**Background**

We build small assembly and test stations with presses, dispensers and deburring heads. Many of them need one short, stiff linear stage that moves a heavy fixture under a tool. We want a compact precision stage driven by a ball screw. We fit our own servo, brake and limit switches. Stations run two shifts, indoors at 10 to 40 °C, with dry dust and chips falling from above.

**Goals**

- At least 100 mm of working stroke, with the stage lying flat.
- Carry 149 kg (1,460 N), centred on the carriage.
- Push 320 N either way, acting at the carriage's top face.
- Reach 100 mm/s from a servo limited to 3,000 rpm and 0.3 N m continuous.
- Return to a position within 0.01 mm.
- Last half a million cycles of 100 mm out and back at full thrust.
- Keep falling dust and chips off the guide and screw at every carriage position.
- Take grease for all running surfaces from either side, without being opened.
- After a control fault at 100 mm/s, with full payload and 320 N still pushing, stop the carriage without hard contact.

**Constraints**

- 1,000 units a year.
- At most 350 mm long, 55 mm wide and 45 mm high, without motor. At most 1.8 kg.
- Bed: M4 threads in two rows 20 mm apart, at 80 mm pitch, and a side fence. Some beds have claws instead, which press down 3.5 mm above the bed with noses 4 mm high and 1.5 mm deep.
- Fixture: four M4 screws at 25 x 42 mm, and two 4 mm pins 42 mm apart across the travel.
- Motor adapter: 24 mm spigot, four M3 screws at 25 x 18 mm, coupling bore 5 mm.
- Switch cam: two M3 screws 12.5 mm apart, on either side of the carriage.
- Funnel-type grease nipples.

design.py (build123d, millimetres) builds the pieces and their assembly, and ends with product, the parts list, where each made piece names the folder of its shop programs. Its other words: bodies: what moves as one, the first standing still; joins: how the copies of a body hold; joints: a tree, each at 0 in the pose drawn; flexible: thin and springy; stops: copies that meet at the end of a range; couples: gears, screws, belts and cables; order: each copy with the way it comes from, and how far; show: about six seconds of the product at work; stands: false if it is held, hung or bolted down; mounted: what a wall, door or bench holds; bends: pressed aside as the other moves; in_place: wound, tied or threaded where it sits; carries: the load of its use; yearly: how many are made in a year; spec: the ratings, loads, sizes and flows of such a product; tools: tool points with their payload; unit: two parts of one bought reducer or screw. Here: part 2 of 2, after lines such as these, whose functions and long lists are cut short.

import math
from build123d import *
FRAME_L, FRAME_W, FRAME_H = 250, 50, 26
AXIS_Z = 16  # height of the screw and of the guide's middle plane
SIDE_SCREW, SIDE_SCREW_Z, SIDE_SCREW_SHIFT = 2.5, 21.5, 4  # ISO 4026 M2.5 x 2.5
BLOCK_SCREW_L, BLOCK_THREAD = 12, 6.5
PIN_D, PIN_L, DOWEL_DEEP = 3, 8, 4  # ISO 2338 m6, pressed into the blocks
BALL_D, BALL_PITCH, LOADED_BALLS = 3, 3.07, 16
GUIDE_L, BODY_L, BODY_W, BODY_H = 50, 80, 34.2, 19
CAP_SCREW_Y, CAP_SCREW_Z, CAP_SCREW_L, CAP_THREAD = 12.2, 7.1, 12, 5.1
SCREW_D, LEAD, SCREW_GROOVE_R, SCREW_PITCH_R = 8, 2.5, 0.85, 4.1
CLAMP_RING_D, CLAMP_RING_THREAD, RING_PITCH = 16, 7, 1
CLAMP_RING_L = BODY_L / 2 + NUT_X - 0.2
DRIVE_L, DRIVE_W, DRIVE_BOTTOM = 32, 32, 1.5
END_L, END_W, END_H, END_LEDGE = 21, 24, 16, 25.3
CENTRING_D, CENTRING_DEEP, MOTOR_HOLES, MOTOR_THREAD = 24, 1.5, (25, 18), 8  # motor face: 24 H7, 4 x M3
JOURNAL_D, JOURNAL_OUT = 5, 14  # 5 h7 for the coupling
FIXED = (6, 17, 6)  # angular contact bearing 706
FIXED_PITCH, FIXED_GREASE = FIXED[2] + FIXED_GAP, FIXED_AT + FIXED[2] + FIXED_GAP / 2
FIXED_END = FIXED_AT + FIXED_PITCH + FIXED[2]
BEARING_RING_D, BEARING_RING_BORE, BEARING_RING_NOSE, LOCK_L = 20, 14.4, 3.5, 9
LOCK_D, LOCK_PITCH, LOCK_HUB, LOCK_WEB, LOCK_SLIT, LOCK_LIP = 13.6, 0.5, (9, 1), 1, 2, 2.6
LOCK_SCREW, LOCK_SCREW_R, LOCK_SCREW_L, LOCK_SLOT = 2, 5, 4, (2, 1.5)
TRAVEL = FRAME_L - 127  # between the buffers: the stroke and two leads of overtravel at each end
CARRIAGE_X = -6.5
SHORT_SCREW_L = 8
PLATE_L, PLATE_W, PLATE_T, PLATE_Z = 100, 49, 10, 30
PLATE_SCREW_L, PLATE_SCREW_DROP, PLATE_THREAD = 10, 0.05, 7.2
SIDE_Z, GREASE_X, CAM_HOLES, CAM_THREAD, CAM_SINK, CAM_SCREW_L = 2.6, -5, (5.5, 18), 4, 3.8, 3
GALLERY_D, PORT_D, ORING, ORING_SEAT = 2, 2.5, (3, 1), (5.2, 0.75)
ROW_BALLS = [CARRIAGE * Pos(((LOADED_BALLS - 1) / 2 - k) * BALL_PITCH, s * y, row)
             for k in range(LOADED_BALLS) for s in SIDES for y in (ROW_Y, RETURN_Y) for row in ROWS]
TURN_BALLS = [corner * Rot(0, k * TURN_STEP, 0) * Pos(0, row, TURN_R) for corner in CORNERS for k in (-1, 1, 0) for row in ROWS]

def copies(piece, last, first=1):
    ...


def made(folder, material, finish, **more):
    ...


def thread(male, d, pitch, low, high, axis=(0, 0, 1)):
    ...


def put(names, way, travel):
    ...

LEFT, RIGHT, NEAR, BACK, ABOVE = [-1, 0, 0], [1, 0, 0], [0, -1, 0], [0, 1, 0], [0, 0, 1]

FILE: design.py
def fill_corner(k):
    """A cap lies open side up: the greased balls drop into its channels, and the return guide covers them."""
    way, last = RIGHT if k <= 2 else LEFT, len(ROW_BALLS) + 6 * k
    return {"group": f"corner {k}", "steps": [{"put": [f"End cap-{k}"]}, put(copies("Ball", last, last - 1), way, 10),
                                              put(copies("Ball", last - 2, last - 5), way, 10), put([f"Return guide-{k}"], way, 10)]}


def close_guide(end):
    """The steps that close both corners at one end of the body: 0 is the drive end."""
    way = (LEFT, RIGHT)[end]
    pair = lambda piece: copies(piece, 2 * end + 2, 2 * end + 1)
    return [put([f"@corner {2 * end + k}" for k in (1, 2)], way, 20), put(pair("Wiper"), way, 20), put(pair("Wiper plate"), way, 20),
            put(copies("Cap screw", 4 * end + 4, 4 * end + 1), way, 25)]


BALL_SCREW = "ball screw and cylindrical nut 8 x 2.5, grade 7, no backlash, 2.2 kN, ends machined"
FIXED_BEARING = "angular contact ball bearing 706, open, 6 x 17 x 6, matched back to back, 1.6 kN"
FLOATING_BEARING = "deep groove ball bearing 685, open, 5 x 11 x 3"
BALLS = len(ROW_BALLS) + len(TURN_BALLS)
RANGE = [-TRAVEL / 2 - CARRIAGE_X, TRAVEL / 2 - CARRIAGE_X]
LOAD, THRUST = 1460, 320

product = {
    "name": "Precision module 50 with ball screw and sealing strip",
    "yearly": 1000,
    "pieces": {
        "Frame": made("frame", "steel C45", "blackened steel"),  # C45 stands for an induction steel such as Cf53
        "Drive block": made("drive_block", "aluminium 6061-T6", "black anodised",
                            threads=[thread(False, BEARING_RING_D, RING_PITCH, FIXED_END + 2, DRIVE_L - CENTRING_DEEP)]),
        "End block": made("end_block", "aluminium 6061-T6", "black anodised"),
        "Buffer": made("buffer", "TPU", "#8a3b22 plastic"),  # 95 Shore A
        "Side profile": made("side_profile", "aluminium 6063-T6", "black anodised"),
        "Sealing strip": made("sealing_strip", "stainless spring steel 301", "#8a8580 stainless", flexible=True),  # magnetic when rolled hard
        "Strip clamp": made("strip_clamp", "aluminium 6061-T6", "black anodised"),
        "Type label": made("type_label", "PET", "white plastic"),
        "Bearing ring": made("bearing_ring", "free-cutting steel 11SMnPb30", "blackened steel",
                             threads=[thread(True, BEARING_RING_D, RING_PITCH, BEARING_RING_NOSE, LOCK_L)]),
        "Slotted nut": made("slotted_nut", "steel C45", "blackened steel", threads=[thread(False, FIXED[0], LOCK_PITCH, 0, LOCK_L)]),
        "Bearing spacer": made("bearing_spacer", "stainless steel 304", "stainless steel"),
        "Inner distance ring": made("inner_distance_ring", "steel C45", "ground steel"),
        "Outer distance ring": made("outer_distance_ring", "steel C45", "ground steel"),
        "Carriage body": made("carriage_body", "aluminium 6061-T6", "aluminium",
                              threads=[thread(False, CLAMP_RING_D, RING_PITCH, BODY_L / 2, BODY_L / 2 - CLAMP_RING_THREAD - 2 * RING_PITCH, LEFT)]),
        "Nut clamp ring": made("nut_clamp_ring", "free-cutting steel 11SMnPb30", "blackened steel",
                               threads=[thread(True, CLAMP_RING_D, RING_PITCH, CLAMP_RING_L - CLAMP_RING_THREAD, CLAMP_RING_L)]),
        "Raceway insert": made("raceway_insert", "bearing steel 100Cr6", "ground steel"),
        "Ball retainer": made("ball_retainer", "acetal (POM)", "white plastic"),
        "Return sleeve": made("return_sleeve", "acetal (POM)", "white plastic"),
        "Return guide": made("return_guide", "acetal (POM)", "white plastic"),
        "End cap": made("end_cap", "PA6-GF30", "black plastic"),
        "Wiper": made("wiper", "rubber NBR", "black rubber"),
        "Wiper plate": made("wiper_plate", "stainless steel 304", "stainless steel"),
        "Strip ramp": made("strip_ramp", "acetal (POM)", "white plastic"),
        "Carriage plate": made("carriage_plate", "aluminium 6061-T6", "aluminium"),
        "Hole plug": made("hole_plug", "PA6", "#4a4a4e plastic"),
        "End piece": made("end_piece", "PA6-GF30", "black plastic"),
        "Felt wiper": made("felt_wiper", "felt", "grey felt"),
        "Ball screw": {"bought": BALL_SCREW, "material": "bearing steel", "finish": "bright steel", "grams": 92,
                       "threads": [thread(True, FIXED[0], LOCK_PITCH, -FRAME_L / 2 - FIXED_END - LOCK_L - 0.5, -FRAME_L / 2 - FIXED_END)]},
        "Ball nut": {"bought": BALL_SCREW, "material": "bearing steel", "finish": "ground steel", "grams": 19},
        "Fixed bearing inner ring": {"bought": FIXED_BEARING, "material": "bearing steel", "finish": "ground steel", "grams": 2},
        "Fixed bearing outer ring": {"bought": FIXED_BEARING, "material": "bearing steel", "finish": "ground steel", "grams": 4},
        "Floating bearing inner ring": {"bought": FLOATING_BEARING, "material": "bearing steel", "finish": "ground steel", "grams": 0.4},
        "Floating bearing outer ring": {"bought": FLOATING_BEARING, "material": "bearing steel", "finish": "ground steel", "grams": 0.8},
        "Circlip": {"bought": "shaft circlip DIN 471 5 x 0.6, groove 4.8 x 0.7", "material": "spring steel", "finish": "blackened spring steel", "grams": 0.09, "flexible": True},
        "Ball": {"bought": f"BALL {BALL_D}"},
        "Magnetic strip": {"bought": "flexible magnetic strip 3 x 1, cut to length", "material": "bonded ferrite", "finish": "dark brown plastic", "grams": 2.7},
        "Grease nipple": {"bought": "funnel grease nipple DIN 3405 D3, to drive in", "material": "brass", "finish": "brass", "grams": 0.4},
        "Block nipple": {"bought": "funnel grease nipple DIN 3405 D3, to drive in", "material": "brass", "finish": "brass", "grams": 0.4},
        "O-ring": {"bought": f"ORING {ORING[0]}x{ORING[1]}", "material": "rubber NBR"},
        "Block dowel": {"bought": f"ISO2338 {PIN_D}x{PIN_L}"},
        "Nut key": {"bought": f"ISO2338 {PIN_D}x{PIN_L}"},
        "Block screw": {"bought": f"ISO4762 M3x{BLOCK_SCREW_L}", "finish": "zinc steel"},
        "End piece screw": {"bought": f"ISO4762 M3x{SHORT_SCREW_L}", "finish": "zinc steel"},
        "Cap screw": {"bought": f"ISO4762 M2x{CAP_SCREW_L}"},
        "Clamp screw": {"bought": f"ISO10642 M3x{SHORT_SCREW_L}", "finish": "zinc steel"},
        "Plate screw": {"bought": f"ISO10642 M4x{PLATE_SCREW_L}"},
        "Lock screw": {"bought": f"ISO4026 M{LOCK_SCREW}x{LOCK_SCREW_L}"},
        "Cam hole screw": {"bought": f"ISO4026 M3x{CAM_SCREW_L}", "finish": "zinc steel"},
        "Profile screw": {"bought": f"ISO4026 M{SIDE_SCREW}x{SIDE_SCREW}", "finish": "zinc steel"},
    },
    "bodies": {
        "frame": ["Frame-1"],
        "screw": ["Ball screw-1", "Slotted nut-1", "Bearing spacer-1", "Inner distance ring-1", "Circlip-1", *copies("Lock screw", 2), *copies("Fixed bearing inner ring", 2), *copies("Floating bearing inner ring", 2)],
        "carriage": ["Carriage body-1", "Ball nut-1", "Nut key-1", "Nut clamp ring-1", "Carriage plate-1", "O-ring-1", *copies("Ball", BALLS),
                     *[name for piece in ("Raceway insert", "Ball retainer", "Strip ramp", "Grease nipple", "End piece", "Felt wiper") for name in copies(piece, 2)],
                     *[name for piece in ("Return sleeve", "Return guide", "End cap", "Wiper", "Wiper plate", "Cam hole screw", "End piece screw") for name in copies(piece, 4)],
                     *copies("Cap screw", 8), *copies("Plate screw", 6), *copies("Hole plug", 6)],
    },
    "joins": [
        *[[name, "Drive block-1", "press"] for name in copies("Block dowel", 2) + copies("Block nipple", 2)],
        *[[name, "End block-1", "press"] for name in copies("Block dowel", 4, 3) + copies("Block nipple", 4, 3)],
        ["Buffer-1", "Drive block-1", "press"], ["Buffer-2", "End block-1", "press"], ["Type label-1", "Frame-1", "glue"],
        *[[f"{a}-{k}", f"{b}-{k}", how] for k in (1, 2) for a, b, how in (("Magnetic strip", "Side profile", "glue"), ("Felt wiper", "End piece", "glue"))],
        *[[name, "Ball screw-1", "press"] for name in copies("Floating bearing inner ring", 2)],
        *[[name, "Carriage body-1", "press"] for name in copies("Return sleeve", 4) + copies("End cap", 4) + copies("Strip ramp", 2)],
        *[[name, "Carriage body-1", how] for name in copies("Raceway insert", 2) for how in ("press", "glue")],
        # Every screw goes in with medium thread locker; it is listed for the two rings alone
        ["Bearing ring-1", "Drive block-1", "glue"], ["Nut clamp ring-1", "Carriage body-1", "glue"],
        *[[name, "Carriage plate-1", "press"] for name in copies("Hole plug", 6) + copies("Grease nipple", 2)],
    ],
    # The module is sold without a motor, so it lists no drive; the journal is its input.
    "joints": [
        {"name": "travel", "type": "slide", "on": "frame", "moves": "carriage", "at": [CARRIAGE_X, 0, AXIS_Z], "axis": RIGHT, "range": RANGE},
        {"name": "screw", "type": "hinge", "on": "frame", "moves": "screw", "at": [-FRAME_L / 2 - FIXED_GREASE, 0, AXIS_Z], "axis": RIGHT},
    ],
    "couples": [{"follows": "screw", "drive": "travel", "ratio": -360 / LEAD, "between": ["Ball screw-1", "Ball nut-1"], "unit": True}],
    "stops": [{"joint": "travel", "at": at, "between": ["Carriage body-1", f"Buffer-{k}"]} for k, at in enumerate(RANGE, 1)],
    # The carriage carries the wave along the strip. Only ramps and felts touch it; the others pass where the wave is drawn
    "bends": [["Sealing strip-1", name] for name in ["Carriage body-1", "Carriage plate-1", "O-ring-1", *copies("Strip ramp", 2), *copies("Felt wiper", 2), *copies("End piece", 2), *copies("Plate screw", 6)]],
    "order": [
        *[fill_corner(k) for k in range(1, 5)],
        {"group": "guide", "steps": [
            {"put": ["Carriage body-1"]},
            put(copies("Return sleeve", 4), RIGHT, 70),
            put(["Raceway insert-1"], NEAR, 10), put(["Ball retainer-1"], NEAR, 10), put(["Raceway insert-2"], BACK, 10), put(["Ball retainer-2"], BACK, 10),
            *close_guide(1),
            *[put(copies("Ball", 8 * k + 8, 8 * k + 1), LEFT, 70) for k in range(LOADED_BALLS)],
            *close_guide(0)]},
        {"group": "drive end", "steps": [
            {"put": ["Drive block-1"]}, put(["Buffer-1", *copies("Block dowel", 2)], RIGHT, 10),
            put(["Block nipple-1"], NEAR, 10), put(["Block nipple-2"], BACK, 10),
            put(["Fixed bearing inner ring-1", "Fixed bearing outer ring-1"], LEFT, 30),
            put(["Inner distance ring-1", "Outer distance ring-1"], LEFT, 30),
            put(["Fixed bearing inner ring-2", "Fixed bearing outer ring-2"], LEFT, 30),
            put(["Bearing ring-1"], LEFT, 20)]},
        {"group": "far end", "steps": [
            {"put": ["End block-1"]}, put(["Buffer-2", *copies("Block dowel", 4, 3)], LEFT, 10),
            put(["Block nipple-3"], NEAR, 10), put(["Block nipple-4"], BACK, 10)]},
        *[{"group": f"side {k}", "steps": [{"put": [f"Side profile-{k}"]}, put([f"Magnetic strip-{k}"], ABOVE, 10)]} for k in (1, 2)],
        {"group": "plate", "steps": [
            {"put": ["Carriage plate-1"]},
            put(["Grease nipple-1", *copies("Cam hole screw", 2)], NEAR, 10), put(["Grease nipple-2", *copies("Cam hole screw", 4, 3)], BACK, 10)]},
        *[{"group": f"nose {k}", "steps": [{"put": [f"End piece-{k}"]}, put([f"Felt wiper-{k}"], way, 10)]} for k, way in ((1, RIGHT), (2, LEFT))],
        {"put": ["Frame-1"]},
        put(["@guide"], LEFT, 170),
        put(["Ball screw-1", "Ball nut-1"], LEFT, 280), put(["Nut key-1"], ABOVE, 15), put(["Nut clamp ring-1"], LEFT, 150),
        # A block's screws are tightened with the carriage run up to it, so that the nut sets the bearings in line with the guide.
        put(["@drive end"], LEFT, 75), put(copies("Block screw", 4), LEFT, 30),
        put(["Slotted nut-1"], LEFT, 35), put(copies("Lock screw", 2), LEFT, 25),
        *[put([f"Floating bearing inner ring-{k}", f"Floating bearing outer ring-{k}"], RIGHT, 20) for k in (1, 2)],
        put(["Bearing spacer-1"], RIGHT, 10), put(["Circlip-1"], RIGHT, 10), put(["@far end"], RIGHT, 50), put(copies("Block screw", 8, 5), RIGHT, 25),
        put(["@side 1", "@side 2"], ABOVE, 20), put(copies("Profile screw", 3), NEAR, 10), put(copies("Profile screw", 6, 4), BACK, 10),
        put([*copies("Strip ramp", 2), "O-ring-1"], ABOVE, 10), put(["@plate"], ABOVE, 15), put(copies("Plate screw", 6), ABOVE, 20),
        {"put": ["Sealing strip-1"], "in_place": "threaded"},
        put(["@nose 1", "@nose 2"], ABOVE, 15), put(copies("End piece screw", 2), LEFT, 12), put(copies("End piece screw", 4, 3), RIGHT, 12),
        put(copies("Strip clamp", 2), ABOVE, 10), put(copies("Clamp screw", 4), ABOVE, 12),
        put(copies("Hole plug", 6), ABOVE, 10), put(["Type label-1"], NEAR, 10),
    ],
    "show": [{"move": {"travel": RANGE[0] + 2 * LEAD}, "seconds": 1.2}, {"move": {"travel": RANGE[1] - 2 * LEAD}, "seconds": 2},
             {"move": {"travel": 30}, "seconds": 0.8}, {"move": {"travel": -30}, "seconds": 1.2}, {"move": {"travel": 0}, "seconds": 0.8}],
    "tools": [{"on": "Carriage plate-1", "at": [CARRIAGE_X, 0, PLATE_Z + PLATE_T], "payload_kg": round(LOAD / 9.81)}],
    "carries": [{"on": ["Carriage plate-1"], "newtons": LOAD}],
    "stands": False, "mounted": ["Frame-1"],  # bolted to the machine through its floor
    "spec": {
        "size": [FRAME_L + DRIVE_L + JOURNAL_OUT + END_L, FRAME_W, PLATE_Z + PLATE_T],
        "loads": [{"on": "Carriage plate-1", "newtons": THRUST, "way": RIGHT, "at": [CARRIAGE_X, 0, PLATE_Z + PLATE_T]}],  # brought in by the load's screws
        "grams": 1600,
    },
}
